We keep losing orders from small machine shops that want a finished gantry robot from our catalogue, not a box of axes to work out for themselves. They load and unload trays next to a machine. I want a three-axis gantry robot with its gripper on it, about 300 a year. We're a milling and assembly shop. That volume won't carry expensive tooling, and two fitters with hand tools have to be able to build it.

It should travel 1,200 by 900 mm, and 200 mm up and down, at 1.5, 1.25 and 0.3 m/s, with an 8 kg part in the gripper. Trays are up to 900 by 750 mm, and it has to cover all of that at full speed: pick in one corner, place in the opposite one and be back in 7 s. Parts measure 35 to 45 mm where they're gripped. Most are dry, some come oily off the machine. They should land within 0.3 mm every time. The trays stand below the robot, so the gripper has to reach 280 mm under the top of the frame it's bolted to.

That frame is the buyer's own, usually welded, with M8 screws put in from above, and it can be 4 mm out of level. Keep the robot within 2.1 by 2.1 m with everything that moves, 750 mm above the frame, and under 100 kg. It works indoors, dry but dusty, inside the buyer's guard. There's one 230 V, 16 A socket and 6 bar air. Drives and valve go in our cabinet beside it. If power or air fails, neither the part nor the vertical axis may drop.

**Design reasoning**

**What the tray and the 7 seconds ask**

At 1.5 m/s and 8 m/s², crossing 900 mm takes 0.9/1.5 + 1.5/8 = 0.79 s. Lifting 180 mm at 0.3 m/s takes about 0.7 s. Four lifts, two crossings at a cautious 1.1 s and two jaw moves of 0.2 s make 5.4 s.

I estimate the moving masses with the part at 56 kg along X, 25 kg along Y and 12 kg on Z. The forces are then 56 × 8 = 448 N, 25 × 9 = 225 N and 12 × (9.8 + 5) = 178 N, plus friction.

**Two sides that must stay together**

A bridge runs on two X axes 1,224 mm apart. If only one side were driven, the carriage at the other end would rack the bridge with 25 × 8 × 1.07 = 214 N m. Two motors would cure that, but need a second drive and a way to keep them in step. I use one motor and a connecting tube, 19 mm across with a 2 mm wall.

The price is wind-up. With the carriage at the near end, that belt carries two thirds of the 700 N peak, about 465 N. This is 6.7 N m through 1.03 m of tube, or 0.034 rad, so the near side trails by about 0.5 mm, and by more with the give of the couplings' elastomer. It springs back as the force goes.

Belts suit the long axes. A 20 mm screw 1.4 m long whirls near 1,300 rpm, while 1.5 m/s on a 20 mm lead needs 4,500.

The X pulleys give 90 mm a turn. A 3.2 N m motor through 3:1 gives 3.2 × 3/0.0143 = 670 N before losses, at 3,000 rpm. Y gives 125 mm a turn, and 1.4 × 5/0.0199 = 352 N before losses. The belts are rated at 520 N (X) and 990 N (Y), against peaks of 465 and 900 N before pretension. Keeping the slack run taut wherever the slide stands takes about as much again, which makes some 930 and 1,800 N. Both belts are too weak: wider ones with their pulleys, or lower peaks, have to be worked out, and then their life is to be tested.

**A part half a metre below the beam**

With Z down, the pads hang about 0.5 m under the beam's middle. At 8 m/s² the part alone twists the beam with 64 N × 0.5 m = 32 N m. A flat beam with one rail would put that on blocks 34 mm wide. I stand a 160 mm profile on edge with rails 100 mm apart, so each rail sees 320 N.

Each X side needs only one rail, because the other side stops it from rolling.

**A vertical axis that stays up**

Z is a 12 × 5 ball screw. Its table weighs 118 N with the part, which turns the screw with only 118 × 0.005/2π = 0.09 N m, so a small spring-applied motor brake holds it: one for this motor usually bears about the rated 1.0 N m. A vertical belt would put the full weight on its pulley and need a gearbox.

The motor hangs beside the slide under a 1:1 belt, with keyed pulleys. Set in line on top it would also fit the height, but its weight would sit further above the Y rails. Yet a broken belt would let the table fall, so the motor must go there, its brake holding the screw through a jaw coupling; the Z chain, whose loop passes there, must make room.

The Z rail is 320 mm long. After 200 mm of stroke, 120 mm is left for two carriages of 58.8 mm, so they sit 60 mm apart, some 440 mm above the pads. This is the softest place in the machine.

**Holding dry and oily parts**

Air is there, so two 30 mm pistons in one bore close the jaws. Each gives 707 mm² × 0.6 MPa = 424 N. The pads work 122 mm below the pistons, so the jaws tip in their guide and lose force to friction. I expect 280 N a pad, to be tested.

At a friction of 0.5, two pads hold 280 N. Lifting the part at 5 m/s² asks 8 × (9.8 + 5) = 118 N, and full X acceleration 8 × √(8² + 9.8²) = 101 N; Y acceleration presses it against one pad. An oily part at 0.25 leaves 140 N, too little to spare, so it moves at half acceleration. But an emergency stop still brakes X at its 700 N peak, 12.5 m/s², and asks 8 × √(12.5² + 9.8²) = 127 N. That needs 40 mm pistons: 280 × (40/30)² = 498 N a pad, which holds 249 N when oily but makes the gripper taller and heavier. Z is worse: its 450 N peak on 12 kg asks 8 × 450/12 = 300 N, more than dry pads hold now or oily ones would then. Its drive must be limited to about 250 N, which still stops it in some 4 mm and asks 167 N. Hard stops on all three axes are to be tested with them. A lever between the jaws only keeps them alike. The pads open to 50 mm and close to 30.

**Stopping before the ends**

At the 700 N peak, X brakes from full speed in 1.5²/(2 × 12.5) = 90 mm. Its limit switches stand 100 mm before the stops, those of Y 30 and those of Z 6. Full-speed travel is therefore 1,000 by 840 by 188 mm.

Y has hydraulic shock absorbers of 30 J against ½ × 25 × 1.25² = 20 J. That holds only if the drive has stopped pushing: at its 900 N peak it would add 11 J over the 12 mm stroke. X has rubber end caps, good for creep speed only: ½ × 56 × 0.2² = 1.1 J. At full speed it's ½ × 56 × 1.5² = 63 J, plus the drive's push, so X needs hydraulic shock absorbers too, and Y a size well above 31 J. Those for X have yet to be sized and may lengthen its axes.

**Shapes that 300 a year can carry**

The long sections are extruded in 6063: both beam profiles, Z housing and table, trays, profile clamps and belt combs. Slots, belt ways and screw ports then cost no cutting. Rail seats are milled afterwards, because an extruded face isn't straight enough to guide a rail.

Plates, end housings and most of the gripper are milled from 6061; the base jaws are of 42CrMo4 steel and the lever of 420 stainless. The four X end housings differ, so each form is made only 300 times, too few for a casting die. Inner corners take cutter radii.

The chains' sheet brackets and the flags are 3 mm galvanised steel, laser-cut, and all but the Z flag are bent. The small covers are moulded, with 1.5 mm walls; the blue ones have 2° of draft. Pulley shafts are turned stainless steel with toothed aluminium rims bonded on.

Rails, ball blocks, belts, ball screw, bearings, gearboxes, motors, couplings, shock absorbers, switches and energy chains are bought.

**Leads across three moving axes**

Three chains of 100 mm bend radius carry the cables and hoses. The switches on the bridge, the Z slide and the gripper plug into small distributors there, so one can be changed without drawing a lead out of the chains. At the far end of Y the feet begin 73 mm from the Z axis and the jaw guide takes 59 of that, so the gripper's hoses and cable are tied short.

**Building and servicing it**

The foot bases are screwed down first, through slots with 3 mm of travel each way. Threaded sleeves carry the foot plates and can raise them 5 mm. Then come the X axes with their tube, the X drive, the bridge with the Y axis and its drive, the Z slide, the gripper, and last the trays, chains and leads.

Each belt end sits in a clamp that a screw at the slide's end draws taut. Key holes in the coupling housings and gearbox flange reach the motor couplings' clamp screws. The grease nipples face the slides' ends.

The pulleys are made up a day ahead. Press fits would need a bench press, so rims and bearings slide onto their shafts with retaining compound, and with an activator, since stainless steel cures it slowly. At a cautious 5 N/mm², the bond of a Y rim, 24 mm across and 33 long, holds 5 × π × 24 × 33 × 12 = 149,000 N mm, or 149 N m, against 900 × 0.0199 = 18 N m at the peak. That of an X rim, 18 mm across and 21 long, holds 53 N m against 6.7.

The gripper's pins sit among greased jaws, where compound could creep or fail to cure. Their holes are reamed to H7, which leaves an m6 pin 0.012 mm tight at most, and a hammer drives it in. At worst it's 0.008 mm loose, so a pin that goes in by thumb is changed for a tighter one.

**Check against the brief**

- Travel 1,200 × 900 × 200 mm: met between the stops.
- Speeds: met by motor speed, 3,000 rpm on X and Y and 3,600 on Z, against rated speeds of about 3,000, 3,100 and 3,800.
- Tray of 900 × 750 mm at full speed: met, with 1,000 × 840.
- 7 s cycle: met by calculation, 5.4 s.
- 8 kg: to be tested for dry parts, since it rests on the 280 N. Missed for oily ones with 30 mm pistons, and for all in a hard stop of Z until its drive is limited.
- Grip of 35 to 45 mm: met, 30 to 50.
- 0.3 mm: to be tested. Tube wind-up and the close Z carriages are the risks.
- Reach of 280 mm below the frame: met, 325, or 320 with the feet fully raised.
- Frame with M8 screws from above, 4 mm out of level: met, by the slots in the foot bases and 5 mm of lift.
- Room: met, about 1.8 by 1.9 m with chains and leads at their furthest, and 665 mm high with the feet fully raised.
- Under 100 kg: estimated at 80 to 91 kg without the changes still open, to be weighed with them.
- Socket: to be tested. The motors' rated 1,850 W is 8 A at 230 V before losses, and peaks come on top.
- Dust: to be tested. X and Y rails have cover strips and most pulley bearings have caps, but the belts' upper runs lie open.
- Nothing drops: met for the vertical axis if the mains fail, through its brake. For the part it's to be tested: check valves in the cabinet trap the air, but the seals decide how long the grip lasts, and the Y drive's hardest braking, 900/25 = 36 m/s², throws the part against one jaw with 8 × 36 = 288 N. It's missed if a gripper hose is cut, and a broken Z belt isn't covered either. Each closing port of the gripper must get its own pilot-operated check valve, for which room has to be found beside the far feet.
- 300 a year without expensive tooling: kept to eight extrusion dies and six small moulds, not costed.
- Two fitters with hand tools: met, with the pulleys bonded and the gripper's pins driven in by hammer.

Two more weak spots remain. The 10 mm that X has left after braking is 7 ms at full speed, and Y and Z have no more, so the drives must react at once. The delay of switch and drive has to be added up, and the switches set further in if it's longer. And at the near end of Y, about three chain links run out past their tray and rely on their own back stops; whether these bear the filled chain is to be worked out.

**Open points, not yet in the model**

- Holding up its release: the Z motor's place, the gripper's pistons and valves, the end stops of X and Y, their belts, and the limit on Z's braking force.

design.py (build123d, millimetres) builds the pieces and their assembly, and ends with product, the parts list, where each made piece names the folder of its shop programs. Its other words: bodies: what moves as one, the first standing still; joins: how the copies of a body hold; joints: a tree, each at 0 in the pose drawn; stops: copies that meet at the end of a range; loops: pins that close a linkage; couples: gears, screws, belts and cables; followers: pushed along until they touch; order: each copy with the way it comes from, and how far; show: about six seconds of the product at work; stands: false if it is held, hung or bolted down; mounted: what a wall, door or bench holds; carries: the load of its use; yearly: how many are made in a year; spec: the ratings, loads, sizes and flows of such a product; drives: what moves each axis; tools: tool points with their payload; harnesses: wires and cables with their ends, holds and runs, cut to length. Part 1 of 4:

FILE: design.py
"""Three-axis gantry robot: two coupled belt axes (X), a twin-rail belt axis (Y), a ball-screw slide (Z) and a pneumatic gripper."""

import math
from collections import defaultdict
from types import SimpleNamespace as Sizes

from build123d import *


# ---- Fasteners and standard seats, by thread size
PITCH = {3: 0.5, 4: 0.7, 5: 0.8, 6: 1, 8: 1.25, 10: 1, 14: 1.5, 16: 1.5, 20: 1}  # fine from M10 up
CLEARANCE = {3: 3.4, 4: 4.5, 5: 5.5, 6: 6.6, 8: 8.8}
COUNTERBORE = {3: 6.2, 4: 7.8, 5: 9.2, 6: 11, 8: 14.5}
HEAD = {3: 5.5, 4: 7, 5: 8.5, 6: 10, 8: 13}  # ISO 4762
KEY = {3: 2.5, 4: 3, 5: 4, 6: 5, 8: 6}
TAP_RUN_OUT = 3  # pitches of drilled hole under a blind thread
LEAD_IN = 0.5
SLIP = 0.05  # off a spigot's diameter
PIN_FIT = 0.01  # off the H7 hole of an m6 pin, which a hammer drives in
SHEET, SHEET_R = 3.04, 3
SLEEVE = Sizes(d=9, bore=6.4, length=4, seat=2.1)  # centring sleeve in H7 seats
T_SLOT = Sizes(mouth=6.2, width=11, lip=3, depth=9.2)  # slot 6 of aluminium profiles
SWITCH = Sizes(length=32, width=5, slot=6.5, lip=1.5, eye=3, lead=2.9)  # size 8 sensor slot; a limit switch's eye lies near its tip
LEAD_CLIP = Sizes(length=10, mouth=2.3)  # keeps a lead down in its sensor slot
DISTRIBUTOR = Sizes(length=18, width=23, height=13, axis=7, apart=12, socket=8, reach=7)  # joins two switches to one cable by M8 plugs
SEAM = Sizes(width=1.2, depth=0.5)
EARTH_WASHER, EARTH_LUG = (5.3, 10, 0.6), 1  # DIN 6798, and the wire's ring between it and the screw's head
MOUNT = Sizes(length=24, width=14, height=9, floor=3.5, tie=11)  # screw-on cable tie mount

# ---- Layout; heights count from the underside of the feet
X_SPACING = 1224
X_STROKE, Y_STROKE, Z_STROKE, JAW_STROKE = 1200, 900, 200, 10
X_RESERVE, Y_RESERVE, Z_RESERVE = 100, 30, 6  # from a limit switch to its stop; braking from full speed takes 90, 22 and 4
BEAM_BACK, BEAM_MIDDLE, BEAM_HEIGHT = -4, 618, 209
PAYLOAD = 8  # kg in the fingers, with up to 3 N m about the jaws' axis; 10 kg with the gripper
AIR_BAR = 6

# ---- Feet
FOOT = Sizes(length=100, width=166, base=11, gap=2, plate=15, middle=-57, pitch=604, jacks=69)
FRAME_SLOT = Sizes(places=(35, 40), travel=3, sink=5.5)  # for the frame's M8 screws with low heads, DIN 7984
FOOT_HEIGHT = FOOT.base + FOOT.gap + FOOT.plate
JACK = Sizes(thread=16, length=39, head=6, flats=23.812, corners=26.8, bore=10.5, relief=3, neck=13.8)  # its bore lets a foot shift 1.25 each way
JACK_NUT = (24, 8)  # ISO 4035
FOOT_WASHER = (8.4, 24, 2)  # ISO 7093
CLAMP = Sizes(length=72, width=14.5, height=22, nose=2.7, screws=25, screw_out=7.5, heel=3, relief=0.6)
CLAMP_GROOVE = Sizes(low=15, high=19, depth=3)

# ---- Belt axes: x along the axis, y across, z up from the profile's underside
RAIL_15 = Sizes(width=15, height=15, waist=11, pitch=60, screw=4, hole=4.5, head=7.5, sink=5.3,  # size 15 profile rail
                top=28, gap=4.3, block_width=34, block_length=61.4, steel_length=39.4, holes=26, deep=5)
RAIL_MINI = Sizes(width=15, height=10, waist=12.6, pitch=40, screw=3, hole=3.5, head=6, sink=4.5,  # miniature 15
                  top=16, gap=4, block_width=32, block_length=58.8, steel_length=43.4, holes=25, deep=4)
RAIL_SEAT, RAIL_BED, RAIL_GAP = 36, 8.5, 3
RAIL_GROOVE = Sizes(width=16, depth=2)  # the milled seat of a rail
RAIL_COVER = Sizes(width=10, thick=0.3, play=0.2)
NIPPLE = Sizes(d=6, length=4, height=23, way=9)  # funnel grease nipple DIN 3405 on a ball block, and the way for the gun's nozzle
PULLEY_HEIGHT, PULLEY_FROM_END = 33, 32
END_SCREW_HEIGHT, END_SCREW_GRIP, PORT_THREAD = 5.5, 48, 15
HOUSING_NOSE = 22
ROUND_CAP = Sizes(d=47, depth=2.5, wall=1.5, lead=0.4, tight=0.6, bore=45)
CAP_WALL, CAP_PLAY, CAP_DRAFT = 1.5, 0.2, 2
PEG = Sizes(hole=4.5, d=5, barb=5.3, tip=4.4, core=2.9, length=4, depth=4.5)
SLIDE = Sizes(length=220, under=RAIL_SEAT + RAIL_15.top, top=76, blocks=72, lug=72, end_wall=6)
BELT_CLAMP = Sizes(start=75, length=30, play=0.3, gap=0.7, lip=2, comb=1.25, relief=4.2, lock=4, lock_grip=4.5, travel=3, thread=17, set_screw=8)
X_CLAMP = Sizes(width=27, top=SLIDE.under, tension=58, lock=-8.5, press=6.5)
Y_CLAMP = Sizes(width=38, top=67, tension=62.3, lock=-11, press=9)
BELT_FLANGE = Sizes(thick=0.46, shim=0.5, gap=0.4, play=0.2)
BELT_3M = Sizes(pitch=3, back=0.8, land=0.38, tooth=1.2, tooth_r=0.87, groove=1.28, groove_r=0.91, tip_r=0.3)  # HTD 3M
BELT_5M = Sizes(pitch=5, back=1, land=0.57, tooth=2.06, tooth_r=1.49, groove=2.16, groove_r=1.56, tip_r=0.48)  # HTD 5M
HTD_FLANK = 7  # degrees
BEARING_6002 = Sizes(name="6002", bore=15, d=32, width=9, ring=20.4, shim=21, groove=33.7, groove_width=1.3, clip=1.2)  # groove DIN 472
BEARING_6004 = Sizes(name="6004", bore=20, d=42, width=12, ring=27, shim=28, groove=44.5, groove_width=1.85, clip=1.75)  # groove DIN 472
BEARING_7000 = Sizes(name="7000", bore=10, d=26, width=8, ring=15.1)
STUB_D = 14
XA = Sizes(name="X", length=1456, width=80, top=48, side=58, crown=64, rails=(16,), slots=(-20, 20), ports=(-34.5, 6, 34.5),
           belt=BELT_3M, belt_at=-15, belt_width=20, teeth=30, core=18, channel=40.5, clamp=X_CLAMP, pocket=23, pocket_low=14.5, pocket_r=4.2,
           bearing=BEARING_6002, shoulder=28, flange=(23.5, 18), flange_screw=5, flange_deep=8,
           cap_width=26, cap_seat=55, cap_height=10.5, cap_crown=60, pegs=((37, 0), (45, 0)), housings=(65, 65))
YA = Sizes(name="Y", length=1126, width=160, top=52, side=62, crown=67, rails=(-50, 50), slots=(-72, -36, 36, 72), ports=(-60, -24, 24, 60),
           belt=BELT_5M, belt_at=0, belt_width=30, teeth=25, core=24, channel=44, clamp=Y_CLAMP, pocket=35, pocket_low=9, pocket_r=5.8,
           bearing=BEARING_6004, shoulder=36, flange=(24.5, 24.5), flange_screw=4, flange_deep=11,
           cap_width=54, cap_seat=59, cap_height=10.5, cap_crown=200, pegs=((14, -21.5), (14, 21.5)), housings=(82, 70))
X_PLAIN_CAP, X_NOSE_CAP, Y_PLAIN_CAP, Y_NOSE_CAP = 53, 63, 66, 80  # lengths of the blue caps
Y_END_PEGS = (10, 8)  # from a Y cap's outer end and from its middle
X_SWITCH_SLOTS = (38.5, 28.5)  # heights on the belt's side and on the rail's
X_FOOT_THREADS, X_FOOT_PINS = (19, 13.5), (29.5, 15)  # in the end faces
X_SLIDE = Sizes(width=76, skirt=60, low=52, bevel=4, screws=45, rows=(-20, 24), sleeves=20, flank_holes=(39, 68))
X_BUFFER = Sizes(length=(XA.length - SLIDE.length - X_STROKE) / 2, width=32, bevel=5, draft=1)
SWITCH_GAP = 0.8  # the inductive switches are sure to 1.2
X_FLAG = Sizes(edges=(-84, 26), width=24, low=24, blade=14, start=8, screws=((-78, 16), (-66, 16)))  # it covers a switch up to the stop
Y_EDGE, Y_SWITCH_SLOT, Y_SIDE_SLOT = 42, 14.5, 30
Y_SLIDE = Sizes(width=148, skirt=46, wall=6, low=55, screws=(98, 50), sleeves=30)
HOLDER = Sizes(length=50, back=24, front=7, height=22, bevel=2, screws=12, seat=12, tongue=(5.9, 1.5), relief=(11.5, 3.5), thread=22)
Y_BUFFER = Sizes(at=16, height=12.5, thread=14, length=67, stroke=12, button=12, button_length=6, nut=(19, 6))  # shock absorber M14 x 1.5
Y_PLUNGER = Sizes(rod=5, piston=10, piston_length=6, guide=15)
STRIKER = Sizes(at=-21, length=32, width=24, middle=Y_BUFFER.at, screws=9)

# ---- X and Y drives
TUBE = Sizes(d=19.05, wall=2)
SHAFT_COUPLING = Sizes(d=40, hub=32, length=58, bores=(STUB_D, TUBE.d), deep=22, start=41)
X_COUPLING = Sizes(d=40, hub=40, length=54, bores=(STUB_D, 20), deep=22, start=46)
Y_COUPLING = Sizes(d=32, hub=32, length=46, bores=(STUB_D, 14), deep=19, start=78)
HUB_SCREW, KEY_HOLE = 7, 7  # a clamp screw from its hub's face, and the hole for its key
X_BELL = Sizes(length=62, height=54, neck=37, flange=92, thick=10, bore=43, screws=38)
Y_BELL = Sizes(base=28, neck=16, flange=60, screws=(14, 24), sink=12)
Y_BELL_GAP = 0.5  # to the upright, so that the spigot alone places the housing
X_FLANGE, Y_FLANGE, SPIGOT = 20, 15, 2
X_MOTOR = Sizes(flange=100, body=92, length=186, cap=62, circle=115, screw=8, tapped=False, pilot=95, shaft=19, shaft_length=40, sockets=133, seams=(124,))
Y_MOTOR = Sizes(flange=70, body=66, length=158, cap=36, circle=75, screw=5, tapped=False, pilot=60, shaft=11, shaft_length=23, sockets=108, seams=(94, 122))
Z_MOTOR = Sizes(flange=57, body=57, length=144, cap=28, circle=63, screw=4, tapped=True, pilot=40, shaft=8, shaft_length=30, sockets=102, seams=(116,))
MOTOR_FLANGE, MOTOR_PILOT, MOTOR_DOME = 10, 2.5, 8
MOTOR_DIMPLES = ((0.35, 6), (0.7, 12))  # rings on the dome: radius as a part of the half width, and count
POWER_SOCKET = Sizes(across=11, height=28, d=24, reach=38)  # M23, angled
ENCODER_SOCKET = Sizes(across=-14, height=24, d=14)  # M12
X_GEARBOX = Sizes(d=80, length=49, adapter=49, pilot=60, circle=70, screw=6, shaft=20, shaft_length=29, ratio=3, motor=X_MOTOR)
Y_GEARBOX = Sizes(d=59, length=32, adapter=25, pilot=40, circle=52, screw=5, shaft=14, shaft_length=34, ratio=5, motor=Y_MOTOR)
GEAR_START, GEAR_WALL = 14, 6

# ---- Bridge brackets, across from the X axis' middle
BRIDGE_PLATE = Sizes(length=116, start=-34, end=150, thick=10, spare=((15, 108), (31, 108), (15, 68), (31, 68), (45, 132)))
UPRIGHT = Sizes(width=170, height=182, thick=12, foot=22, knee=76, screws=(-72, -6, 72), columns=(24, 74), top_holes=40)

# ---- Y carriage, from the Y slide's middle: along the beam, then up
ADAPTER = Sizes(low=-117, high=211, thick=12, spare=(77, -81))
SPACER = Sizes(width=122, low=-124, high=81, thick=16, screws=51, rows=(-110, -21, 60), sleeves=(-60, 20))
CARRIER = Sizes(top=128, thick=10, back=-121, start=-73, step=22, end=110, waist=24, screws=(-60, 0, 90))

# ---- Z slide: origin on the screw's axis at the housing's lower end
Z_LOW = -132  # under the beam's middle
Z_HOUSING = Sizes(length=328, width=62, back=29, front=33, seat=29, bore=32, ports=(21, 20), switch=15, screws=12, rows=(30, 110, 190))
Z_TABLE = Sizes(inner=Z_HOUSING.seat + RAIL_MINI.top, front=56, skirt=35, wall=6, bevel=5, low=-10, top=326, blocks=(234.5, 294.5),
                grid=20, first_hole=8, yoke_screws=(50.5, 18), plate_screws=(108, 148))
Z_RAIL = 320
RAIL_PUSH = Sizes(screw=3, length=16, thread=6, lip=18, relief=1.5)  # set screws in the housing's lip push the rail against its seat's flank
BLOCK_SEAT = Sizes(width=33, depth=2, push_screw=16)  # in the table; a set screw pushes each ball block against its flank
TABLE_SEAT = Sizes(middle=264, length=34, width=14, depth=1.5, side=10.5, above=295)
Z_FLAG = Sizes(edges=(259, 281), start=10, end=55, screw_at=49, screws=(264, 276))
FLAG_WASHER = (4.3, 9, SWITCH_GAP)  # ISO 7089
YOKE = Sizes(thick=15, middle=10, screws=(29, 15), sleeves=20)
FRONT_CAP, BEARING_COVER = 7, 26
BUSH = Sizes(d=31.7, bore=25.55, length=29, flange=37, thick=2)
THRUST_TUBE = Sizes(d=25.4, wall=3.175, top=232, thread=20, deep=17, flats=22, flats_at=(22, 34))
PLUG = Sizes(collar=3, length=15, relief=2, neck=18.4, pins=6.5, pin=2.6, pin_deep=4)
BALL_SCREW = Sizes(d=12, lead=5, nut=30, nut_length=36, nut_flats=27, nose=10, end=21, tip=8, tip_length=11, collar=14.5, drive=8, top=385)
STOP_RING = (25, 3)  # O-rings that cushion both ends of the stroke
STEADY = Sizes(d=18.8, bore=8.1, length=8)
E_CLIP = Sizes(groove=6, d=12, thick=0.7, mouth=5.3)  # DIN 6799
SHAFT_KEY = Sizes(width=2, height=2, length=16, sunk=1.2, hub=1, at=373)  # DIN 6885 A, under each Z pulley
THRUST_SHIM = Sizes(bore=19, thick=0.3)  # DIN 988, picked at assembly so that the belt case nips the screw bearings' outer rings by up to 0.05
LOCK_NUT = Sizes(d=19, flats=16, height=8)
BELT_CASE = Sizes(width=76, start=-119, end=34, height=47, floor=8, wall=11, ends=(9, 7), corner=4, pocket_r=6.5, centres=81, slack=1, seam=-31)
CASE_LID = Sizes(thick=3, pad=6, pad_end=-112, pad_rise=11, bevel=4, boss=34, boss_height=2, screws=32, rows=(-113, -26, 28))
Z_PULLEY = Sizes(teeth=30, face=10.3, flange=32, rim=1.2, hub=20, hub_length=7.5, belt=9, at=364)

# ---- Gripper: origin in the middle of the yoke's underside
GRIP_PLATE = Sizes(depth=66, width=88, thick=8)
GRIP_BODY = Sizes(depth=49, width=92, height=37, bore=30, screws=(19, 25), seal=34.2, seal_deep=1.2, port=9)
GRIP_HEAD = Sizes(thick=9, screws=(19, 13.5), passage=2.5, inlet=10)
GRIP_GUIDE = Sizes(depth=49, width=118, height=18, web=8, slot=30, slot_height=6, mouth=18, screws=(20, 20), pocket=(37, 25, 4.7), rebate=(0.6, 5))
PISTON = Sizes(d=29.85, length=GRIP_BODY.width / 2 - JAW_STROKE, groove=27.5, eye=6.03, groove_width=2, land=1.5, magnet=6.1, pad=12, rise=0.5)
JAW = Sizes(inner=27, outer=59, low=-94, play=0.12, gap=0.3, piston_pin=JAW_STROKE + PISTON.length / 2, lever_pin=10, grooves=4, screws=(37, 51), sink=9)
TONGUE = Sizes(root=22, tip=-1, side=5)  # of a base jaw
LEVER = Sizes(length=34, width=12, thick=4.5, pivot=6, pin=5, play=0.1)
ELBOW = Sizes(d=9, height=9, reach=16, tilts=(20, 55))  # the tee is swivelled up, so that its hose passes the far feet
DISTRIBUTOR_OFFSET = 12  # from the jaw guide's middle, so that its cable bends up short of the far feet
LEVER_PIN, LEVER_PIVOT, PISTON_PIN, MAGNET = 12, 10, (6, 40), (6, 3)
PISTON_SEAL, HEAD_SEAL = (27, 1.5), (31, 1.5)  # O-rings
FINGER = Sizes(depth=58, head=26, length=83, face=JAW.inner, blade=19, slot=7, screws=(15, 36.5), back_holes=(23, 7))
PAD = Sizes(width=56, height=54, thick=2)  # stands proud of finger and jaw

# ---- Energy chains and their trays
CHAIN = Sizes(pitch=46, radius=100, width=86, inside=72, height=35, bar=18, bar_thick=3, pin=10, swing=(-4, 27), lane=18.8, boss=18, latch=(4, 16))
CHAIN_END = Sizes(start=20, plate=52, tip=70, thick=4, teeth=9, tooth=5, tooth_pitch=9.4, screws=(38, 30), tie=62, swing=(0, 31))
X_CHAIN = Sizes(name="X", toward=1, y=1311, floor=62.5, fixed=-416, moving=-240, links=23)
Y_CHAIN = Sizes(name="Y", toward=-1, x=-78, fixed=336, moving=530, links=23)
Z_CHAIN = Sizes(name="Z", toward=1, y=680, fixed=426, moving=330, links=14)
TRAY = Sizes(width=94, floor=3, height=10, rib=10, screws=42, wall=27, wall_thick=3, wall_screws=5)
X_TRAY = Sizes(start=-535, length=1285, brackets=(-495, 150, 680))
Y_TRAY = Sizes(start=-20, length=1150, brackets=(180, 610, 1040))  # up to three links run out over its bevelled end, held straight by their back stops
BRACKET_WIDTH = 40
X_CARRIER = Sizes(y=1261, depth=40, flange=64, leg=34, ties=(176, 146))
Z_ANGLE = Sizes(foot=40, screws=26)
Z_PLATE = Sizes(start=-28, width=90, low=86, step=173, thick=6.35)
TIE_SLOT = Sizes(length=8, width=3.5, apart=12)
BEAM_MOUNTS, TRAY_MOUNTS = (-400, 0, 400), (700, 1080)

# ---- Sizes that follow
X_TOP = FOOT_HEIGHT + SLIDE.top
UPRIGHT_LOW = X_TOP + BRIDGE_PLATE.thick
UPRIGHT_MIDDLE = BRIDGE_PLATE.start + UPRIGHT.width / 2
Z_AXIS = BEAM_BACK + SLIDE.top + ADAPTER.thick + SPACER.thick + Z_HOUSING.back
Z_BASE = BEAM_HEIGHT + Z_LOW
CASE_LOW = Z_HOUSING.length + BEARING_COVER
THRUST_SEAT = 2 * BEARING_7000.width + THRUST_SHIM.thick
CARRIER_TOP = BEAM_HEIGHT + CARRIER.top
CHAIN_SPAN = 2 * CHAIN.radius
CHAIN_LIFT = 0.5  # the end brackets' pads hold the links this far off their tray
PIN_HEIGHT = CHAIN.height / 2 + CHAIN_LIFT
Y_FLOOR = CARRIER_TOP - CHAIN_SPAN
X_CARRIER_TOP = X_CHAIN.floor + CHAIN_SPAN
Z_CHAIN_FRONT = Z_AXIS + Z_TABLE.front + Z_PLATE.thick + PIN_HEIGHT
Z_ANGLE_FACE = Z_CHAIN_FRONT - CHAIN_SPAN + PIN_HEIGHT
X_CARRIER_SCREWS = [(X_SPACING - UPRIGHT_MIDDLE + y, X_CARRIER_TOP - 28) for y in (36, 60)]
TUBE_START = SHAFT_COUPLING.start + SHAFT_COUPLING.length - SHAFT_COUPLING.deep
E_CLIP_AT = BALL_SCREW.end - STEADY.length - E_CLIP.thick - 0.05
THRUST_LOW = Z_TABLE.low + PLUG.collar
PISTON_AXIS = -GRIP_PLATE.thick - GRIP_BODY.height / 2
GUIDE_TOP = -GRIP_PLATE.thick - GRIP_BODY.height
JAW_TOP = GUIDE_TOP - GRIP_GUIDE.web - JAW.play / 2
TONGUE_LOW = JAW_TOP - GRIP_GUIDE.slot_height + JAW.play
FRAME_HEIGHT = FINGER.length - JAW.low + YOKE.thick - Z_TABLE.low - Z_BASE  # the feet stand on the customer's frame, this far above the fingertips
JAW_SHOULDER = GUIDE_TOP - GRIP_GUIDE.height - JAW.gap
STRIKER_HEIGHT = CARRIER.top - CARRIER.thick - YA.width / 2 - SWITCH_GAP
CARRIER_MOUNTS = [(-70, 14), (-95, 14), (0, 14)]  # on the adapter's back: along the beam, under its top edge
ADAPTER_DISTRIBUTOR, BEAM_DISTRIBUTOR = (77, 70), (210, YA.slots[1], 0)

PX, NX, PY, NY, UP, DOWN = (1, 0, 0), (-1, 0, 0), (0, 1, 0), (0, -1, 0), (0, 0, 1), (0, 0, -1)
BOTH = (-1, 1)
CUT = Mode.SUBTRACT
STANDING, HANGING = (Align.CENTER, Align.CENTER, Align.MIN), (Align.CENTER, Align.CENTER, Align.MAX)


# ================================================================ Features

def outline(corners):
    """A face from corners (x, y), or (x, y, radius) where the corner is rounded."""
    ends = []
    for before, (x, y, *radius), after in zip(corners[-1:] + corners[:-1], corners, corners[1:] + corners[:1]):
        here = Vector(x, y)
        if radius:
            a, b = (Vector(*before[:2]) - here).normalized(), (Vector(*after[:2]) - here).normalized()
            half = math.acos(a.dot(b)) / 2
            leg, rise = radius[0] / math.tan(half), radius[0] / math.sin(half) - radius[0]
            ends.append((here + a * leg, here + (a + b).normalized() * rise, here + b * leg))
        else:
            ends.append((here,))
    edges = []
    for corner, following in zip(ends, ends[1:] + ends[:1]):
        if len(corner) == 3:
            edges.append(Edge.make_three_point_arc(*corner))
        if (following[0] - corner[-1]).length > 1e-6:
            edges.append(Edge.make_line(corner[-1], following[0]))
    face = Face(Wire(edges))
    return face if face.normal_at().Z > 0 else -face


def oblong(x0, x1, y0, y1, *radius):
    return [(x0, y0, *radius), (x1, y0, *radius), (x1, y1, *radius), (x0, y1, *radius)]


def centred(length, width, *radius):
    return oblong(-length / 2, length / 2, -width / 2, width / 2, *radius)


def mirrored(half):
    """The corners of a section, from those of its right half."""
    return half + [(-x, *rest) for x, *rest in reversed(half)]


def four(x, y):
    return [(i * x, j * y) for i in BOTH for j in BOTH]


def on_circle(d):
    return four(d / math.sqrt(8), d / math.sqrt(8))


def level(points, z):
    return [(x, y, z) for x, y in points]


ACROSS = {"x": Plane.YZ, "y": Plane.XZ, "z": Plane.XY}  # sketch axes: (y, z), (x, z), (x, y)


def prism(section, start, end, axis="z", mode=Mode.ADD):
    """Extrudes corners or a sketch along an axis."""
    section = outline(section) if isinstance(section, list) else section
    along = Vector({"x": PX, "y": PY, "z": UP}[axis])
    extrude(Pos(along * start) * (ACROSS[axis] * section), amount=end - start, dir=along, mode=mode)


def turned(corners, mode=Mode.ADD):
    """Revolves corners (radius, z) about z."""
    revolve(Plane.XZ * outline(corners), Axis.Z, mode=mode)


def shaft_corners(steps, bore=0):
    """The outline of a shaft from (diameter, from, to) rows, chamfered at both ends."""
    corners = [(d / 2, z) for d, start, end in steps for z in (start, end)]
    (r0, z0), (r1, z1) = corners[0], corners[-1]
    return [(bore / 2, z0), (r0 - LEAD_IN, z0), (r0, z0 + LEAD_IN), *corners[1:-1], (r1, z1 - LEAD_IN), (r1 - LEAD_IN, z1), (bore / 2, z1)]


def facing(way, points):
    return [Plane(origin=point, z_dir=way).location for point in points]


def bosses(way, points, d, height):
    with Locations(*facing(way, points)):
        Cylinder(d / 2, height, align=STANDING)


def holes(way, points, d, depth, lead=0):
    """Holes into a face that looks along way."""
    with Locations(*facing(way, points)):
        Cylinder(d / 2, depth, align=HANGING, mode=CUT)
        if lead:
            Cone(d / 2, d / 2 + lead, lead, align=HANGING, mode=CUT)


def tapped(way, points, size, depth, through=False):
    holes(way, points, size, depth)
    if not through:
        holes(way, points, round(size - PITCH[size], 1), depth + TAP_RUN_OUT * PITCH[size])


def screw_holes(way, points, size, depth, sink=0):
    holes(way, points, CLEARANCE[size], depth)
    if sink:
        holes(way, points, COUNTERBORE[size], sink)


def sleeve_seats(way, points):
    holes(way, points, SLEEVE.d, SLEEVE.seat)


def slot(x, y, length, width):
    """The corners of a round-ended slot over all."""
    return oblong(x - length / 2, x + length / 2, y - width / 2, y + width / 2, min(length, width) / 2)


def long_holes(points, size, along, start, end):
    """Screw holes with 1.5 more room each way along x or y."""
    for x, y in points:
        prism(slot(x, y, CLEARANCE[size] + 3 * (along == "x"), CLEARANCE[size] + 3 * (along == "y")), start, end, mode=CUT)


def spanner_flats(across, start, end):
    for s in BOTH:
        prism(oblong(s * across / 2, s * across, -across, across), start, end, mode=CUT)


def undercut(middle, inward, mouth, width, lip, depth):
    """The corners of a T-slot or sensor slot in an outline that runs anticlockwise."""
    half = [(mouth / 2, 0, 0.4), (mouth / 2, lip), (width / 2, lip), (width / 2, depth, 1)]
    return [(middle[0] - s * inward[1] + t * inward[0], middle[1] + s * inward[0] + t * inward[1], *r) for s, t, *r in mirrored(half)]


def t_slot(middle, inward):
    return undercut(middle, inward, T_SLOT.mouth, T_SLOT.width, T_SLOT.lip, T_SLOT.depth)


def switch_slot(middle, inward):
    return undercut(middle, inward, SWITCH.width, SWITCH.slot, SWITCH.lip, SWITCH.slot)


def hollow(outer, chambers=(), ports=()):
    """An extruded section: its outline, less chambers and round ports (x, y, diameter)."""
    rounds = [Pos(x, y) * Wire.make_circle(d / 2) for x, y, d in ports]
    return Face(outline(outer).outer_wire(), [outline(c).outer_wire() for c in chambers] + rounds)


def angle_section(a, b):
    """Bent sheet with its outer corner on the origin, and legs that reach to a and b."""
    s, t = math.copysign(SHEET, a), math.copysign(SHEET, b)
    return [(0, 0, SHEET_R + SHEET), (a, 0), (a, t), (s, t, SHEET_R), (s, b), (0, b)]


def shifted(corners, dx, dy):
    return [(x + dx, y + dy, *r) for x, y, *r in corners]


# ================================================================ Feet

JACK_POINTS = [(0, s * FOOT.jacks) for s in BOTH]
CLAMP_POINTS = four(CLAMP.screws, XA.width / 2 + CLAMP.screw_out)


def make_foot_base():
    with BuildPart() as base:
        prism(centred(FOOT.length, FOOT.width, 2), 0, FOOT.base)
        tapped(UP, level(JACK_POINTS, FOOT.base), 8, FOOT.base, through=True)
        for x, y in four(*FRAME_SLOT.places):  # it is screwed down from above, before its plate goes on
            for width, low in ((CLEARANCE[8], 0), (COUNTERBORE[8], FOOT.base - FRAME_SLOT.sink)):
                prism(slot(x, y, width, width + 2 * FRAME_SLOT.travel), low, FOOT.base, mode=CUT)
    return base.part


def make_foot_plate():
    with BuildPart() as plate:
        prism(centred(FOOT.length, FOOT.width, 2), 0, FOOT.plate)
        tapped(UP, level(JACK_POINTS, FOOT.plate), JACK.thread, FOOT.plate, through=True)
        tapped(UP, level(CLAMP_POINTS, FOOT.plate), 5, FOOT.plate, through=True)
    return plate.part


def make_levelling_sleeve():
    neck = JACK.length - JACK.head
    with BuildPart() as sleeve:
        turned(shaft_corners([(JACK.thread, 0, neck - JACK.relief), (JACK.neck, neck - JACK.relief, neck), (JACK.corners, neck, JACK.length)], JACK.bore))
        with BuildSketch():
            RegularPolygon(JACK.flats / 2, 6, major_radius=False)
        extrude(amount=JACK.length, mode=Mode.INTERSECT)
    return sleeve.part


def clamp_section():
    """It stands on its heel only, so that the screws draw its nose down on the profile."""
    low, high, heel = CLAMP_GROOVE.low, CLAMP_GROOVE.high - 0.4, CLAMP.width - CLAMP.heel
    return outline([(0.2, CLAMP.relief, 0.5), (heel, CLAMP.relief), (heel, 0), (CLAMP.width, 0, 0.5), (CLAMP.width, CLAMP.height, 2), (0.2, CLAMP.height, 1), (0.2, high),
                    (-CLAMP.nose, high, 0.5), (-CLAMP.nose, low, 0.5), (0.2, low)])


def make_profile_clamp():
    with BuildPart() as clamp:
        prism(clamp_section(), -CLAMP.length / 2, CLAMP.length / 2, "x")
        screw_holes(UP, [(s * CLAMP.screws, CLAMP.screw_out, CLAMP.height) for s in BOTH], 5, CLAMP.height, 7)
    return clamp.part


# ================================================================ Belt axes

def pitch_radius(belt, teeth):
    return teeth * belt.pitch / (2 * math.pi)


def rail_holes(rail, length):
    count = int((length - 12) // rail.pitch) + 1
    return [(k - (count - 1) / 2) * rail.pitch for k in range(count)]


def rail_points(axis):
    return [(x, y) for y in axis.rails for x in rail_holes(RAIL_15, axis.length - 2 * RAIL_GAP)]


def rail_grooves(rails):
    """The flanks of each rail's seat. The first rail is pushed against its lower flank; a second has play, and is lined up by the slide."""
    lows = [y - (RAIL_GROOVE.width if k else RAIL_15.width) / 2 for k, y in enumerate(rails)]
    return [(low, low + RAIL_GROOVE.width) for low in lows]


def end_ports(axis):
    return [(y, END_SCREW_HEIGHT, 5 - PITCH[5]) for y in axis.ports]


def x_section():
    w, g, raw = XA.width / 2, CLAMP_GROOVE, RAIL_SEAT + RAIL_GROOVE.depth
    groove = [(w, g.low), (w - g.depth, g.low), (w - g.depth, g.high, 0.5), (w, g.high, 0.5)]
    outer = [(-w, 0, 1), *(c for y in XA.slots for c in t_slot((y, 0), (0, 1))), (w, 0, 1), *groove,
             *switch_slot((w, X_SWITCH_SLOTS[1]), (-1, 0)), (w, XA.top, 2), (35, XA.top, 1), (35, raw, 1),
             (-1.6, raw, 1), (-1.6, XA.channel, 1), (-29.5, XA.channel, 0.5), (-29.5, XA.top, 1),
             (-w, XA.top, 2), *switch_slot((-w, X_SWITCH_SLOTS[0]), (1, 0)), *mirrored(groove)[4:]]
    belt_way = [(-34, 12.5, 2), (-2, 12.5, 2), (-2, 33, 2), (-5, 33, 1), (-5, 37.5, 2), (-30.5, 37.5, 2), (-30.5, 32, 1), (-34, 32, 2)]
    bed = RAIL_SEAT - RAIL_BED
    chamber = [(1, 12.5, 2), (34, 12.5, 2), (34, 22, 2), (30.5, 22, 1), (30.5, bed, 2), (1, bed, 2)]
    return hollow(outer, [belt_way, chamber], end_ports(XA))


def y_section():
    w, bed, raw = YA.width / 2, RAIL_SEAT - RAIL_BED, RAIL_SEAT + RAIL_GROOVE.depth
    half = [*(c for y in YA.slots[2:] for c in t_slot((y, 0), (0, 1))), (w, 0, 1), *switch_slot((w, Y_SWITCH_SLOT), (-1, 0)),
            *t_slot((w, Y_SIDE_SLOT), (-1, 0)), (w, Y_EDGE, 2), (68, Y_EDGE, 1), (68, raw, 1), (31, raw, 1),
            (31, 46, 1), (26, YA.top, 1), (20, YA.top, 1), (20, YA.channel, 0.5)]
    side = [(25, 12.5, 2), (45, 12.5, 1), (45, 3.5, 2), (54.5, 3.5, 2), (54.5, 12.5, 1), (67.5, 12.5, 2), (67.5, 32, 2), (57, 32, 2), (57, bed, 2),
            (43, bed, 2), (43, 32, 2), (25, 32, 2)]
    middle = mirrored([(18.5, 3.5, 2), (18.5, 12.5, 1), (22, 12.5, 2), (22, 35, 1), (27.5, 35, 2), (27.5, 40.5, 2)])  # the belt returns here
    return hollow(mirrored(half), [side, mirrored(side)[len(side):], middle], end_ports(YA))


def belt_profile(axis, section):
    with BuildPart() as profile:
        prism(section, -axis.length / 2, axis.length / 2, "x")
        for flanks in rail_grooves(axis.rails):
            prism(oblong(*flanks, RAIL_SEAT, RAIL_SEAT + RAIL_GROOVE.depth), -axis.length / 2, axis.length / 2, "x", CUT)
        tapped(UP, level(rail_points(axis), RAIL_SEAT), RAIL_15.screw, RAIL_BED, through=True)
        for s in BOTH:
            tapped((s, 0, 0), [(s * axis.length / 2, y, END_SCREW_HEIGHT) for y in axis.ports], 5, PORT_THREAD, through=True)
    return profile.part


def make_x_profile():
    return belt_profile(XA, x_section())


def make_y_profile():
    return belt_profile(YA, y_section())


def cap_corners(axis, length, nose, inset=0.0, start=0.0):
    """The plan of a blue cap and of its seat: square-ended, or running out in a nose."""
    w, end = axis.cap_width / 2 - inset, length - inset
    if not nose:
        return [(start, -w, 0.5), (end, -w, 4.5 - inset), (end, w, 4.5 - inset), (start, w, 0.5)]
    slope, taper = math.radians(20), 0.55 * axis.cap_width
    knee = length - taper - inset * math.tan(slope / 2)
    tip = w - (end - knee) * math.tan(slope)
    flank, round_ = 1.6 * axis.cap_width - inset, 0.36 * axis.cap_width - inset
    return [(start, -w, 0.5), (knee, -w, flank), (end, -tip, round_), (end, tip, round_), (knee, w, flank), (start, w, 0.5)]


def cap_pegs(axis, length):
    return [*axis.pegs, *((length - Y_END_PEGS[0], s * Y_END_PEGS[1]) for s in BOTH if axis is YA)]


def housing_section(axis):
    w = axis.width / 2
    with BuildSketch(mode=Mode.PRIVATE) as section:
        with BuildLine():
            Polyline((-w, axis.side), (-w, 0), (w, 0), (w, axis.side))
            ThreePointArc((w, axis.side), (0, axis.crown), (-w, axis.side))
        make_face()
        fillet(section.vertices(), 1.5)
    return section.face()


def end_housing(axis, length, cap, nose, end, way_in):
    """Reaches from the profile's end toward end (+1 or -1); the pulley goes in from the side way_in."""
    w, b, centre = axis.width / 2, axis.bearing, length - PULLEY_FROM_END
    mouth, entry = [(centre, way_in * w, PULLEY_HEIGHT)], (0, way_in, 0)
    to_belt, stack = w - way_in * axis.belt_at, axis.pocket / 2 + b.width
    with BuildPart() as housing:
        prism(housing_section(axis), 0, length, "x")
        prism([(length - HOUSING_NOSE, axis.crown + 0.2), (length, axis.side + 0.5), (length, axis.crown + 0.2)], -w, w, "y", CUT)
        holes(entry, mouth, axis.shoulder, axis.width)
        holes(entry, mouth, ROUND_CAP.bore, to_belt - stack - 5)
        holes(entry, [(centre, axis.belt_at + way_in * (stack + 5), PULLEY_HEIGHT)], b.d, 2 * stack + 5, LEAD_IN)  # H7
        reliefs = [(b.groove_width, stack + b.groove_width)] + [(axis.pocket, axis.pocket / 2)] * (axis is YA)
        for width, top in reliefs:  # circlip groove, and room for the wide belt
            holes(entry, [(centre, axis.belt_at + way_in * top, PULLEY_HEIGHT)], b.groove, width)
        for s in BOTH:
            holes((0, s, 0), [(centre, s * w, PULLEY_HEIGHT)], ROUND_CAP.d, ROUND_CAP.depth)
            tapped((0, s, 0), [(centre + x, s * w, PULLEY_HEIGHT + z) for x, z in four(*axis.flange)], axis.flange_screw, axis.flange_deep)
        prism(oblong(axis.belt_at - axis.pocket / 2, axis.belt_at + axis.pocket / 2, axis.pocket_low, 2 * axis.crown, axis.pocket_r), 0, centre, "x", CUT)
        prism(shifted(cap_corners(axis, cap, nose, start=-2), 0, axis.belt_at), axis.cap_seat, axis.crown + 1, mode=CUT)
        holes(UP, [(x, axis.belt_at + y, axis.cap_seat) for x, y in cap_pegs(axis, cap)], PEG.hole, PEG.depth)
        screw_holes(PX, [(length, y, END_SCREW_HEIGHT) for y in axis.ports], 5, length, length - end_grip(length))
        if axis is XA:
            tapped(PX, [(length, s * X_FOOT_THREADS[0], X_FOOT_THREADS[1]) for s in BOTH], 5, 8)
            holes(PX, [(length, s * X_FOOT_PINS[0], X_FOOT_PINS[1]) for s in BOTH], 3.5, 3.5)
        if end < 0:
            mirror(about=Plane.YZ, mode=Mode.REPLACE)
    return housing.part


def end_grip(length):
    """What an end screw clamps of a housing: each longer size takes a screw 10 longer."""
    return END_SCREW_GRIP + 10 * (length > XA.housings[0]) + 10 * (length > YA.housings[1])


def make_near_idler_housing():
    return end_housing(XA, XA.housings[1], X_NOSE_CAP, True, 1, 1)


def make_near_drive_housing():
    return end_housing(XA, XA.housings[0], X_PLAIN_CAP, False, -1, 1)


def make_far_idler_housing():
    return end_housing(XA, XA.housings[0], X_NOSE_CAP, True, -1, 1)


def make_far_drive_housing():
    return end_housing(XA, XA.housings[1], X_PLAIN_CAP, False, 1, 1)


def make_y_drive_housing():
    with BuildPart() as housing:
        add(end_housing(YA, YA.housings[0], Y_NOSE_CAP, True, -1, -1))
        points = [(PULLEY_FROM_END - YA.housings[0] + x, YA.width / 2, PULLEY_HEIGHT + z) for z, x in four(*Y_BELL.screws)]
        tapped(PY, points, YA.flange_screw, YA.flange_deep)
    return housing.part


def make_y_idler_housing():
    return end_housing(YA, YA.housings[1], Y_PLAIN_CAP, False, 1, -1)


def cap_body(axis, length, nose, wall=0.0):
    """A blue cap as a solid, crowned across and falling to its outer end; with wall, the room under it."""
    top, low = axis.cap_height - wall, axis.cap_height - axis.cap_crown
    run, drop = (30, 6) if nose else (16, 3.5)
    with BuildPart(mode=Mode.PRIVATE) as body:
        leans = [(z, wall + z * math.tan(math.radians(CAP_DRAFT))) for z in (0, axis.cap_height + 1)]
        loft([Pos(0, 0, z) * outline(cap_corners(axis, length, nose, CAP_PLAY + lean, lean)) for z, lean in leans], ruled=True)
        with BuildSketch(Plane.XZ):
            with BuildLine():
                Polyline((length, top - drop), (length, low), (-1, low), (-1, top), (length - run, top))
                TangentArc((length - run, top), (length, top - drop), tangent=(1, 0))
            make_face()
        dome = revolve(axis=Axis((0, 0, low), PX), mode=Mode.PRIVATE)
        add(dome.rotate(Axis((0, 0, low), PX), 180), mode=Mode.INTERSECT)
    return body.part


def blue_cap(axis, length, nose):
    pegs = cap_pegs(axis, length)
    with BuildPart() as room:
        add(cap_body(axis, length, nose, CAP_WALL))
        with Locations(*pegs):
            Cone(PEG.d / 2, PEG.d / 2 + 0.1, axis.cap_height, align=STANDING, mode=CUT)
    with BuildPart() as cores:
        with Locations(*level(pegs, -PEG.length)):
            Cone(PEG.core / 2, PEG.core / 2 - 0.13, PEG.length + axis.cap_height, align=STANDING)
        add(cap_body(axis, length, nose) - cap_body(axis, length, nose, CAP_WALL), mode=CUT)
    with BuildPart() as cap:
        add(cap_body(axis, length, nose))
        add(room.part, mode=CUT)
        bosses(DOWN, level(pegs, 0), PEG.d, PEG.length / 2)
        with Locations(*level(pegs, -PEG.length)):
            Cone(PEG.tip / 2, PEG.barb / 2, PEG.length / 2, align=STANDING)
        add(cores.part, mode=CUT)
    return cap.part


def make_x_nose_cap():
    return blue_cap(XA, X_NOSE_CAP, True)


def make_x_plain_cap():
    return blue_cap(XA, X_PLAIN_CAP, False)


def make_y_nose_cap():
    return blue_cap(YA, Y_NOSE_CAP, True)


def make_y_plain_cap():
    return blue_cap(YA, Y_PLAIN_CAP, False)


def make_round_cap():
    c = ROUND_CAP
    r, inner, ceiling = (c.d + c.tight) / 2, c.d / 2 - c.wall, c.depth - c.wall
    with BuildPart() as cap:
        turned([(r - c.lead, 0), (r, c.lead), (r, c.depth), (0, c.depth), (0, ceiling), (inner - 0.2, ceiling, 0.5), (inner, 0)])
    return cap.part


def rim_face(axis):
    return axis.pocket / 2 - BELT_FLANGE.shim - BELT_FLANGE.thick


def pulley_steps(axis, low=0, high=0):
    """Rows (diameter, from, to) of a pulley's shaft; low and high: how far its drive stubs reach from the belt's middle."""
    b, face = axis.bearing, rim_face(axis)
    end = axis.pocket / 2 + b.width
    steps = [(b.bore, -end, -face), (axis.core, -face, face), (b.bore, face, end)]  # g6: rim and bearings slide on with retaining compound
    return [(STUB_D, -low, -end)] * bool(low) + steps + [(STUB_D, end, high)] * bool(high)


def round_tooth(depth, radius, *tip):
    """The corners (across, height) of an HTD tooth or groove that hangs under height 0."""
    flank = math.radians(HTD_FLANK)
    apex = depth - radius + radius / math.sin(flank)
    mouth = apex * math.tan(flank)
    return [(-mouth, 0, *tip), (0, -apex, radius), (mouth, 0, *tip)]


def toothed_section(belt, teeth, bore):
    groove = round_tooth(belt.groove, belt.groove_r, belt.tip_r)
    tip = pitch_radius(belt, teeth) - belt.land
    polar = [(tip + height, 2 * math.pi * (k + 0.5) / teeth + across / tip, r) for k in range(teeth) for across, height, r in groove]
    return hollow([(reach * math.cos(angle), reach * math.sin(angle), r) for reach, angle, r in polar], ports=[(0, 0, bore)])


def pulley_rim(axis):
    face = rim_face(axis)
    with BuildPart() as rim:
        prism(toothed_section(axis.belt, axis.teeth, axis.core), -face, face)
        holes(DOWN, [(0, 0, -face)], axis.core, 1, LEAD_IN)
    return rim.part


def make_x_pulley_rim():
    return pulley_rim(XA)


def make_y_pulley_rim():
    return pulley_rim(YA)


def pulley(axis, low=0, high=0):
    with BuildPart() as wheel:
        turned(shaft_corners(pulley_steps(axis, low, high)))
    return wheel.part


SHAFT_STUB = SHAFT_COUPLING.start + SHAFT_COUPLING.deep - XA.belt_at
X_MOTOR_STUB = X_COUPLING.start + X_COUPLING.deep + XA.belt_at
Y_MOTOR_STUB = Y_COUPLING.start + Y_COUPLING.deep


def make_x_idler_pulley():
    return pulley(XA)


def make_near_drive_pulley():
    return pulley(XA, high=SHAFT_STUB)


def make_far_drive_pulley():
    return pulley(XA, X_MOTOR_STUB, SHAFT_STUB)


def make_y_idler_pulley():
    return pulley(YA)


def make_y_drive_pulley():
    return pulley(YA, high=Y_MOTOR_STUB)


def belt_flange(axis):  # keeps the belt on its pulley
    with BuildPart() as flange:
        bosses(UP, [(0, 0, 0)], axis.bearing.d - 2 * BELT_FLANGE.gap, BELT_FLANGE.thick)
        holes(DOWN, [(0, 0, 0)], axis.bearing.bore + BELT_FLANGE.play, BELT_FLANGE.thick)
    return flange.part


def make_x_belt_flange():
    return belt_flange(XA)


def make_y_belt_flange():
    return belt_flange(YA)


def belt_land(axis):
    """The height of the belt's underside between its teeth, on the slide's run."""
    return PULLEY_HEIGHT + pitch_radius(axis.belt, axis.teeth) - axis.belt.land


def belt_top(axis):
    return belt_land(axis) + axis.belt.land + axis.belt.back


def clamp_window(axis):
    return belt_land(axis) - axis.belt.groove - BELT_CLAMP.comb, belt_top(axis) + SHEET + BELT_CLAMP.play


def belt_clamp(axis):
    """A closed frame. The belt's end goes in over the comb, the pressure plate after it, and two set screws squeeze them together."""
    c, own, w, (low, high) = BELT_CLAMP, axis.clamp, axis.belt_width / 2 + BELT_CLAMP.play, clamp_window(axis)
    inset = c.relief / 3
    with BuildPart() as clamp:
        prism(oblong(0, c.length, -own.width / 2, own.width / 2), axis.channel + c.gap, own.top)
        prism(oblong(0, c.length, -w, w), low, high, mode=CUT)
        holes(PX, [(c.length, y, z) for y, z in oblong(inset - w, w - inset, low + inset, high - inset)], c.relief, c.length)
        screw_holes(PX, [(c.length, 0, own.tension)], 5, c.length)
        threads_at = [(x, own.lock) for x in (c.lock, c.length - c.lock)] + [(c.length / 2, s * own.press) for s in BOTH]  # one clamp serves either end
        tapped(UP, level(threads_at, own.top), 4, own.top - high, through=True)
    return clamp.part


def comb_section(axis):
    """The toothed plate that is bonded into a clamp; its lips take the belt's pull."""
    b, c, land, low = axis.belt, BELT_CLAMP, belt_land(axis), clamp_window(axis)[0]
    groove = round_tooth(b.groove, b.groove_r, b.tip_r)
    teeth = [corner for k in range(c.length // b.pitch) for corner in shifted(groove, (k + 0.5) * b.pitch - c.length / 2, land)]
    inner, outer = (c.length + c.play) / 2, c.length / 2 + c.lip
    ends = [(c.length / 2 + c.play, land), (c.length / 2 + c.play, land - b.groove), (outer, land - b.groove, 0.5)]
    return outline(teeth + mirrored([*ends, (outer, low - c.lip, 0.5), (inner, low - c.lip), (inner, low)]))


def belt_comb(axis):
    with BuildPart() as comb:
        prism(comb_section(axis), -axis.belt_width / 2, axis.belt_width / 2)
    return comb.part


def make_x_belt_comb():
    return belt_comb(XA)


def make_y_belt_comb():
    return belt_comb(YA)


def pressure_plate(axis):
    with BuildPart() as plate:
        prism(centred(BELT_CLAMP.length, axis.belt_width, 1), 0, SHEET)
    return plate.part


def make_x_pressure_plate():
    return pressure_plate(XA)


def make_y_pressure_plate():
    return pressure_plate(YA)


def make_x_belt_clamp():
    return belt_clamp(XA)


def make_y_belt_clamp():
    return belt_clamp(YA)


LOCK_SCREW_AT = BELT_CLAMP.start + BELT_CLAMP.lock
CLAMP_MIDDLE = BELT_CLAMP.start + BELT_CLAMP.length / 2
BLOCK_SINK = 6.5


def block_points(axis):
    return [(s * SLIDE.blocks + x, rail + y) for s in BOTH for rail in axis.rails for x, y in four(RAIL_15.holes / 2, RAIL_15.holes / 2)]


def slide_holes(axis):
    """What both slides share: the ball blocks' screws, the belt's tension threads, the slots that lock its clamps, and those over their set screws."""
    c, own = BELT_CLAMP, axis.clamp
    screw_holes(UP, level(block_points(axis), SLIDE.top), 4, SLIDE.top - SLIDE.under, BLOCK_SINK)
    for s in BOTH:
        tapped((s, 0, 0), [(s * SLIDE.lug, axis.belt_at, own.tension)], 5, c.thread)
        for width, low in ((CLEARANCE[4], own.top), (COUNTERBORE[4], own.top + c.lock_grip)):
            prism(slot(s * LOCK_SCREW_AT, axis.belt_at + own.lock, width + 2 * c.travel, width), low, SLIDE.top, mode=CUT)
        for side in BOTH:
            prism(slot(s * (CLAMP_MIDDLE + c.travel / 2), axis.belt_at + side * own.press, CLEARANCE[4] + c.travel, CLEARANCE[4]), own.top, SLIDE.top, mode=CUT)


GREASE_WAY = oblong(XA.rails[0] - NIPPLE.way / 2, XA.rails[0] + NIPPLE.way / 2, X_SLIDE.low, SLIDE.under)


def make_x_slide():
    l, w, thick = SLIDE.length / 2, X_SLIDE.width / 2, SLIDE.top - SLIDE.under
    with BuildPart() as slide:
        prism([(-w, X_SLIDE.skirt), (-w + 4, X_SLIDE.skirt), (-w + 4, SLIDE.under), (w, SLIDE.under), (w, SLIDE.top - X_SLIDE.bevel),
               (w - X_SLIDE.bevel, SLIDE.top), (-w, SLIDE.top)], -l, l, "x")
        prism(oblong(-SLIDE.lug, SLIDE.lug, XA.belt_at - 10, XA.belt_at + 7, 2), X_SLIDE.low, SLIDE.under)
        for s in BOTH:
            prism(oblong(s * (l - SLIDE.end_wall), s * l, 0, w), X_SLIDE.low, SLIDE.under)
            prism(GREASE_WAY, *sorted((s * (l - SLIDE.end_wall), s * l)), "x", CUT)
            tapped(NY, [(s * X_SLIDE.flank_holes[0], -w, X_SLIDE.flank_holes[1])], 3, 6)
            tapped(UP, [(s * X_SLIDE.screws, X_SLIDE.rows[0], SLIDE.top)], 5, thick + 1)
            tapped(UP, [(s * X_SLIDE.screws, X_SLIDE.rows[1], SLIDE.top)], 5, thick, through=True)
            tapped(UP, [(s * x, y, SLIDE.top) for x, y in X_FLAG.screws], 4, thick, through=True)
            sleeve_seats(UP, [(s * X_SLIDE.sleeves, 0, SLIDE.top)])
        slide_holes(XA)
    return slide.part


def make_x_buffer():
    """The rubber end cap of a slide. Two take the bridge at creep speed, 1.1 J, with about 400 N each."""
    b, way, low, top = X_BUFFER, NIPPLE.way / 2, X_SLIDE.low - SLIDE.under, SLIDE.top - SLIDE.under
    with BuildPart() as buffer:
        extrude(outline(mirrored([(way, 0, 2), (way, low, 1), (b.width / 2, low, 1), (b.width / 2, top, 2)])), amount=b.length, taper=b.draft)
        prism([(top - b.bevel, b.length), (top, b.length - b.bevel), (top, b.length)], -b.width, b.width, "x", CUT)
    return buffer.part


def make_y_slide():
    l, w = SLIDE.length / 2, Y_SLIDE.width / 2
    with BuildPart() as slide:
        prism(mirrored([(w - Y_SLIDE.wall, SLIDE.under), (w - Y_SLIDE.wall, Y_SLIDE.skirt), (w, Y_SLIDE.skirt), (w, SLIDE.top)]), -l, l, "x")
        prism(centred(2 * SLIDE.lug, 16, 2), Y_SLIDE.low, SLIDE.under)
        for s in BOTH:  # room for the belt clamps
            room = Y_CLAMP.width / 2 + 4
            prism([(s * l, -room), (s * l, room), (s * SLIDE.lug, room, 4.2), (s * SLIDE.lug, -room, 4.2)], SLIDE.under, Y_CLAMP.top, mode=CUT)
        tapped(UP, level(four(*Y_SLIDE.screws), SLIDE.top), 6, SLIDE.top - SLIDE.under, through=True)
        sleeve_seats(UP, [(s * Y_SLIDE.sleeves, 0, SLIDE.top) for s in BOTH])
        slide_holes(YA)
    return slide.part


def make_x_flag():
    outside = XA.width / 2 + SWITCH_GAP + SHEET
    with BuildPart() as flag:
        section = shifted(angle_section(X_FLAG.start - outside, X_FLAG.low - SLIDE.top - SHEET), outside, SLIDE.top + SHEET)
        prism(section, X_FLAG.edges[0], X_FLAG.edges[0] + X_FLAG.width, "x")
        prism(oblong(*X_FLAG.edges, X_FLAG.low, X_FLAG.low + X_FLAG.blade), outside - SHEET, outside, "y")
        long_holes(X_FLAG.screws, 4, "y", SLIDE.top, SLIDE.top + SHEET)  # they set the switches' gap
    return flag.part


def make_buffer_holder():
    """Stands with its tongue in the beam's slot; alike at both ends, so that one holder serves either."""
    h, l, (tongue, deep), (heel, lift) = HOLDER, HOLDER.length / 2, HOLDER.tongue, HOLDER.relief
    axis, sink = (Y_BUFFER.at - Y_SIDE_SLOT, Y_BUFFER.height), l - h.thread / 2
    with BuildPart() as holder:
        prism(oblong(-l, l, -h.back, h.front), 0, h.height)
        chamfer(holder.edges().filter_by(Axis.X).group_by(Axis.Z)[-1], h.bevel)
        prism(centred(h.length, tongue), -deep, 0)
        prism(oblong(-l, l, -h.back, -heel), 0, lift, mode=CUT)  # a switch's lead leaves its slot under here
        for s in BOTH:
            prism(oblong(s * h.screws - COUNTERBORE[6] / 2, s * h.screws + COUNTERBORE[6] / 2, -COUNTERBORE[6] / 2, h.back, COUNTERBORE[6] / 2), h.seat, h.height, mode=CUT)
            screw_holes(UP, [(s * h.screws, 0, h.seat)], 6, h.seat + deep)
            holes((s, 0, 0), [(s * l, *axis)], Y_BUFFER.thread + 0.5, sink)
        tapped(PX, [(l - sink, *axis)], Y_BUFFER.thread, h.thread, through=True)
    return holder.part

def make_striker():  # meets the buffers and works the Y switches
    with BuildPart() as striker:
        prism(centred(STRIKER.width, STRIKER.length, 2), 0, STRIKER_HEIGHT)
        tapped(UP, [(0, s * STRIKER.screws, STRIKER_HEIGHT) for s in BOTH], 5, 13)
    return striker.part


# ================================================================ X and Y drives

def make_connecting_tube():
    with BuildPart() as tube:
        turned(oblong(TUBE.d / 2 - TUBE.wall, TUBE.d / 2, 0, X_SPACING - 2 * TUBE_START))
    return tube.part


X_BELL_TOP, Y_BELL_TOP = X_BELL.neck + X_BELL.thick, Y_BELL.base + Y_BELL.neck
X_BELL_GRIP = 33


def hub_screw(bore, d):
    """How far a hub's clamp screw lies from its axis."""
    return (bore + d) / 4


def coupling_screws(c, axis):
    """The clamp screws of a motor coupling, pulley's side first: (off the shaft's axis, above the end housing)."""
    foot = c.start - axis.width / 2
    return (hub_screw(c.bores[0], c.hub), foot + HUB_SCREW), (hub_screw(c.bores[1], c.d), foot + c.length - HUB_SCREW)


def make_x_coupling_housing():
    with BuildPart() as bell:
        prism(centred(X_BELL.length, X_BELL.height, 5), 0, X_BELL.neck)
        prism(centred(X_BELL.flange, X_BELL.flange, 5), X_BELL.neck, X_BELL_TOP)
        bosses(DOWN, [(0, 0, 0)], ROUND_CAP.d - SLIP, SPIGOT)
        holes(UP, [(0, 0, X_BELL_TOP)], X_GEARBOX.d + 5, SPIGOT + 0.5)
        holes(UP, [(0, 0, X_BELL_TOP)], X_BELL.bore, X_BELL_TOP + SPIGOT)
        screw_holes(UP, level(four(*XA.flange), X_BELL_TOP), 5, X_BELL_TOP, X_BELL_TOP - X_BELL_GRIP)
        screw_holes(UP, level(four(X_BELL.screws, X_BELL.screws), X_BELL_TOP), 6, X_BELL.thick)
        across, height = coupling_screws(X_COUPLING, XA)[0]
        holes(NY, [(-across, -X_BELL.height / 2, height)], KEY_HOLE, X_BELL.height / 2)  # for the key of the pulley's hub
    return bell.part


def make_x_gearbox_flange():
    with BuildPart() as flange:
        prism(centred(X_BELL.flange, X_BELL.flange, 5), 0, X_FLANGE)
        bosses(DOWN, [(0, 0, 0)], X_GEARBOX.d + 5 - SLIP, SPIGOT)
        holes(UP, [(0, 0, X_FLANGE)], X_GEARBOX.pilot, X_FLANGE + SPIGOT, LEAD_IN)
        screw_holes(DOWN, level(on_circle(X_GEARBOX.circle), -SPIGOT), X_GEARBOX.screw, X_FLANGE + SPIGOT, X_FLANGE + SPIGOT - 11)
        tapped(UP, level(four(X_BELL.screws, X_BELL.screws), X_FLANGE), 6, X_FLANGE, through=True)
        across, height = coupling_screws(X_COUPLING, XA)[1]
        holes(NY, [(-across, -X_BELL.flange / 2, height - X_BELL_TOP)], KEY_HOLE, X_BELL.flange / 2)  # for the key of the gearbox's hub
    return flange.part


def make_y_coupling_housing():
    with BuildPart() as bell:
        prism(oblong(Y_BELL_GAP - PULLEY_HEIGHT, YA.side - PULLEY_HEIGHT + 1, -PULLEY_FROM_END, YA.housings[0] - PULLEY_FROM_END, 2), 0, Y_BELL.base)
        prism(centred(Y_BELL.flange, Y_BELL.flange, 3), Y_BELL.base, Y_BELL_TOP)
        bosses(DOWN, [(0, 0, 0)], ROUND_CAP.d - SLIP, SPIGOT)
        bosses(UP, [(0, 0, Y_BELL_TOP)], Y_GEARBOX.pilot - SLIP, SPIGOT)
        holes(UP, [(0, 0, Y_BELL_TOP + SPIGOT)], YA.shoulder - 1, Y_BELL_TOP + 2 * SPIGOT)
        screw_holes(UP, level(four(*Y_BELL.screws), Y_BELL_TOP), YA.flange_screw, Y_BELL_TOP, Y_BELL.sink)
        tapped(UP, level(four(*YA.flange), Y_BELL_TOP), YA.flange_screw, YA.flange_deep)
        flank = YA.housings[0] - PULLEY_FROM_END
        holes(PY, [(across, flank, height) for across, height in coupling_screws(Y_COUPLING, YA)], KEY_HOLE, flank)  # for the key of each hub
    return bell.part


Y_FLANGE_SINK = 8.5


def make_y_gearbox_flange():
    with BuildPart() as flange:
        prism(centred(Y_BELL.flange, Y_BELL.flange, 3), 0, Y_FLANGE)
        holes(UP, [(0, 0, Y_FLANGE)], Y_GEARBOX.pilot, Y_FLANGE, LEAD_IN)
        screw_holes(DOWN, level(on_circle(Y_GEARBOX.circle), 0), Y_GEARBOX.screw, Y_FLANGE, 5.5)
        screw_holes(UP, level(four(*YA.flange), Y_FLANGE), YA.flange_screw, Y_FLANGE, Y_FLANGE_SINK)
    return flange.part


# ================================================================ Bridge and Y carriage

BRIDGE_SCREWS = [(s * X_SLIDE.screws, y) for s in BOTH for y in X_SLIDE.rows]
UPRIGHT_SCREW_X = BEAM_BACK - UPRIGHT.foot / 2


def make_bridge_plate():
    p = BRIDGE_PLATE
    with BuildPart() as plate:
        prism(oblong(-p.length / 2, p.length / 2, p.start, p.end, 2), 0, p.thick)
        screw_holes(UP, level(BRIDGE_SCREWS, p.thick), 5, p.thick, 5.2)
        for s in BOTH:  # alike fore and aft, so that one plate serves both sides
            screw_holes(DOWN, [(s * UPRIGHT_SCREW_X, UPRIGHT_MIDDLE + s * y, 0) for y in UPRIGHT.screws], 6, p.thick, 6.3)
            tapped(UP, [(s * x, y, p.thick) for x, y in p.spare], 6, p.thick, through=True)
            sleeve_seats(DOWN, [(s * X_SLIDE.sleeves, 0, 0)])
    return plate.part


def make_upright():
    u = UPRIGHT
    with BuildPart() as upright:
        prism([(0, 0), (0, u.height), (-u.thick, u.height), (-u.thick, u.knee), (-u.foot + 5, u.knee), (-u.foot, u.knee - 5), (-u.foot, 0)], -u.width / 2, u.width / 2, "y")
        tapped(DOWN, [(-u.foot / 2, y, 0) for y in u.screws], 6, 14)
        tapped(UP, [(-u.thick / 2, s * u.top_holes, u.height) for s in BOTH], 5, 8)
        points = [(s * y, BEAM_HEIGHT - UPRIGHT_LOW + z) for s in BOTH for y in u.columns for z in YA.slots]
        screw_holes(NX, [(-u.foot, y, z) for y, z in points], 6, u.foot, u.foot - u.thick)
        tapped(NX, [(-u.thick, y - X_SPACING + UPRIGHT_MIDDLE, z - UPRIGHT_LOW) for y, z in X_CARRIER_SCREWS], 6, u.thick, through=True)
    return upright.part


SPACER_SCREWS = [(s * SPACER.screws, y) for s in BOTH for y in SPACER.rows]
CARRIER_SCREWS = [(x, CARRIER.top - CARRIER.thick / 2) for x in CARRIER.screws]
ADAPTER_MOUNTS = [(x, ADAPTER.high - y) for x, y in CARRIER_MOUNTS]
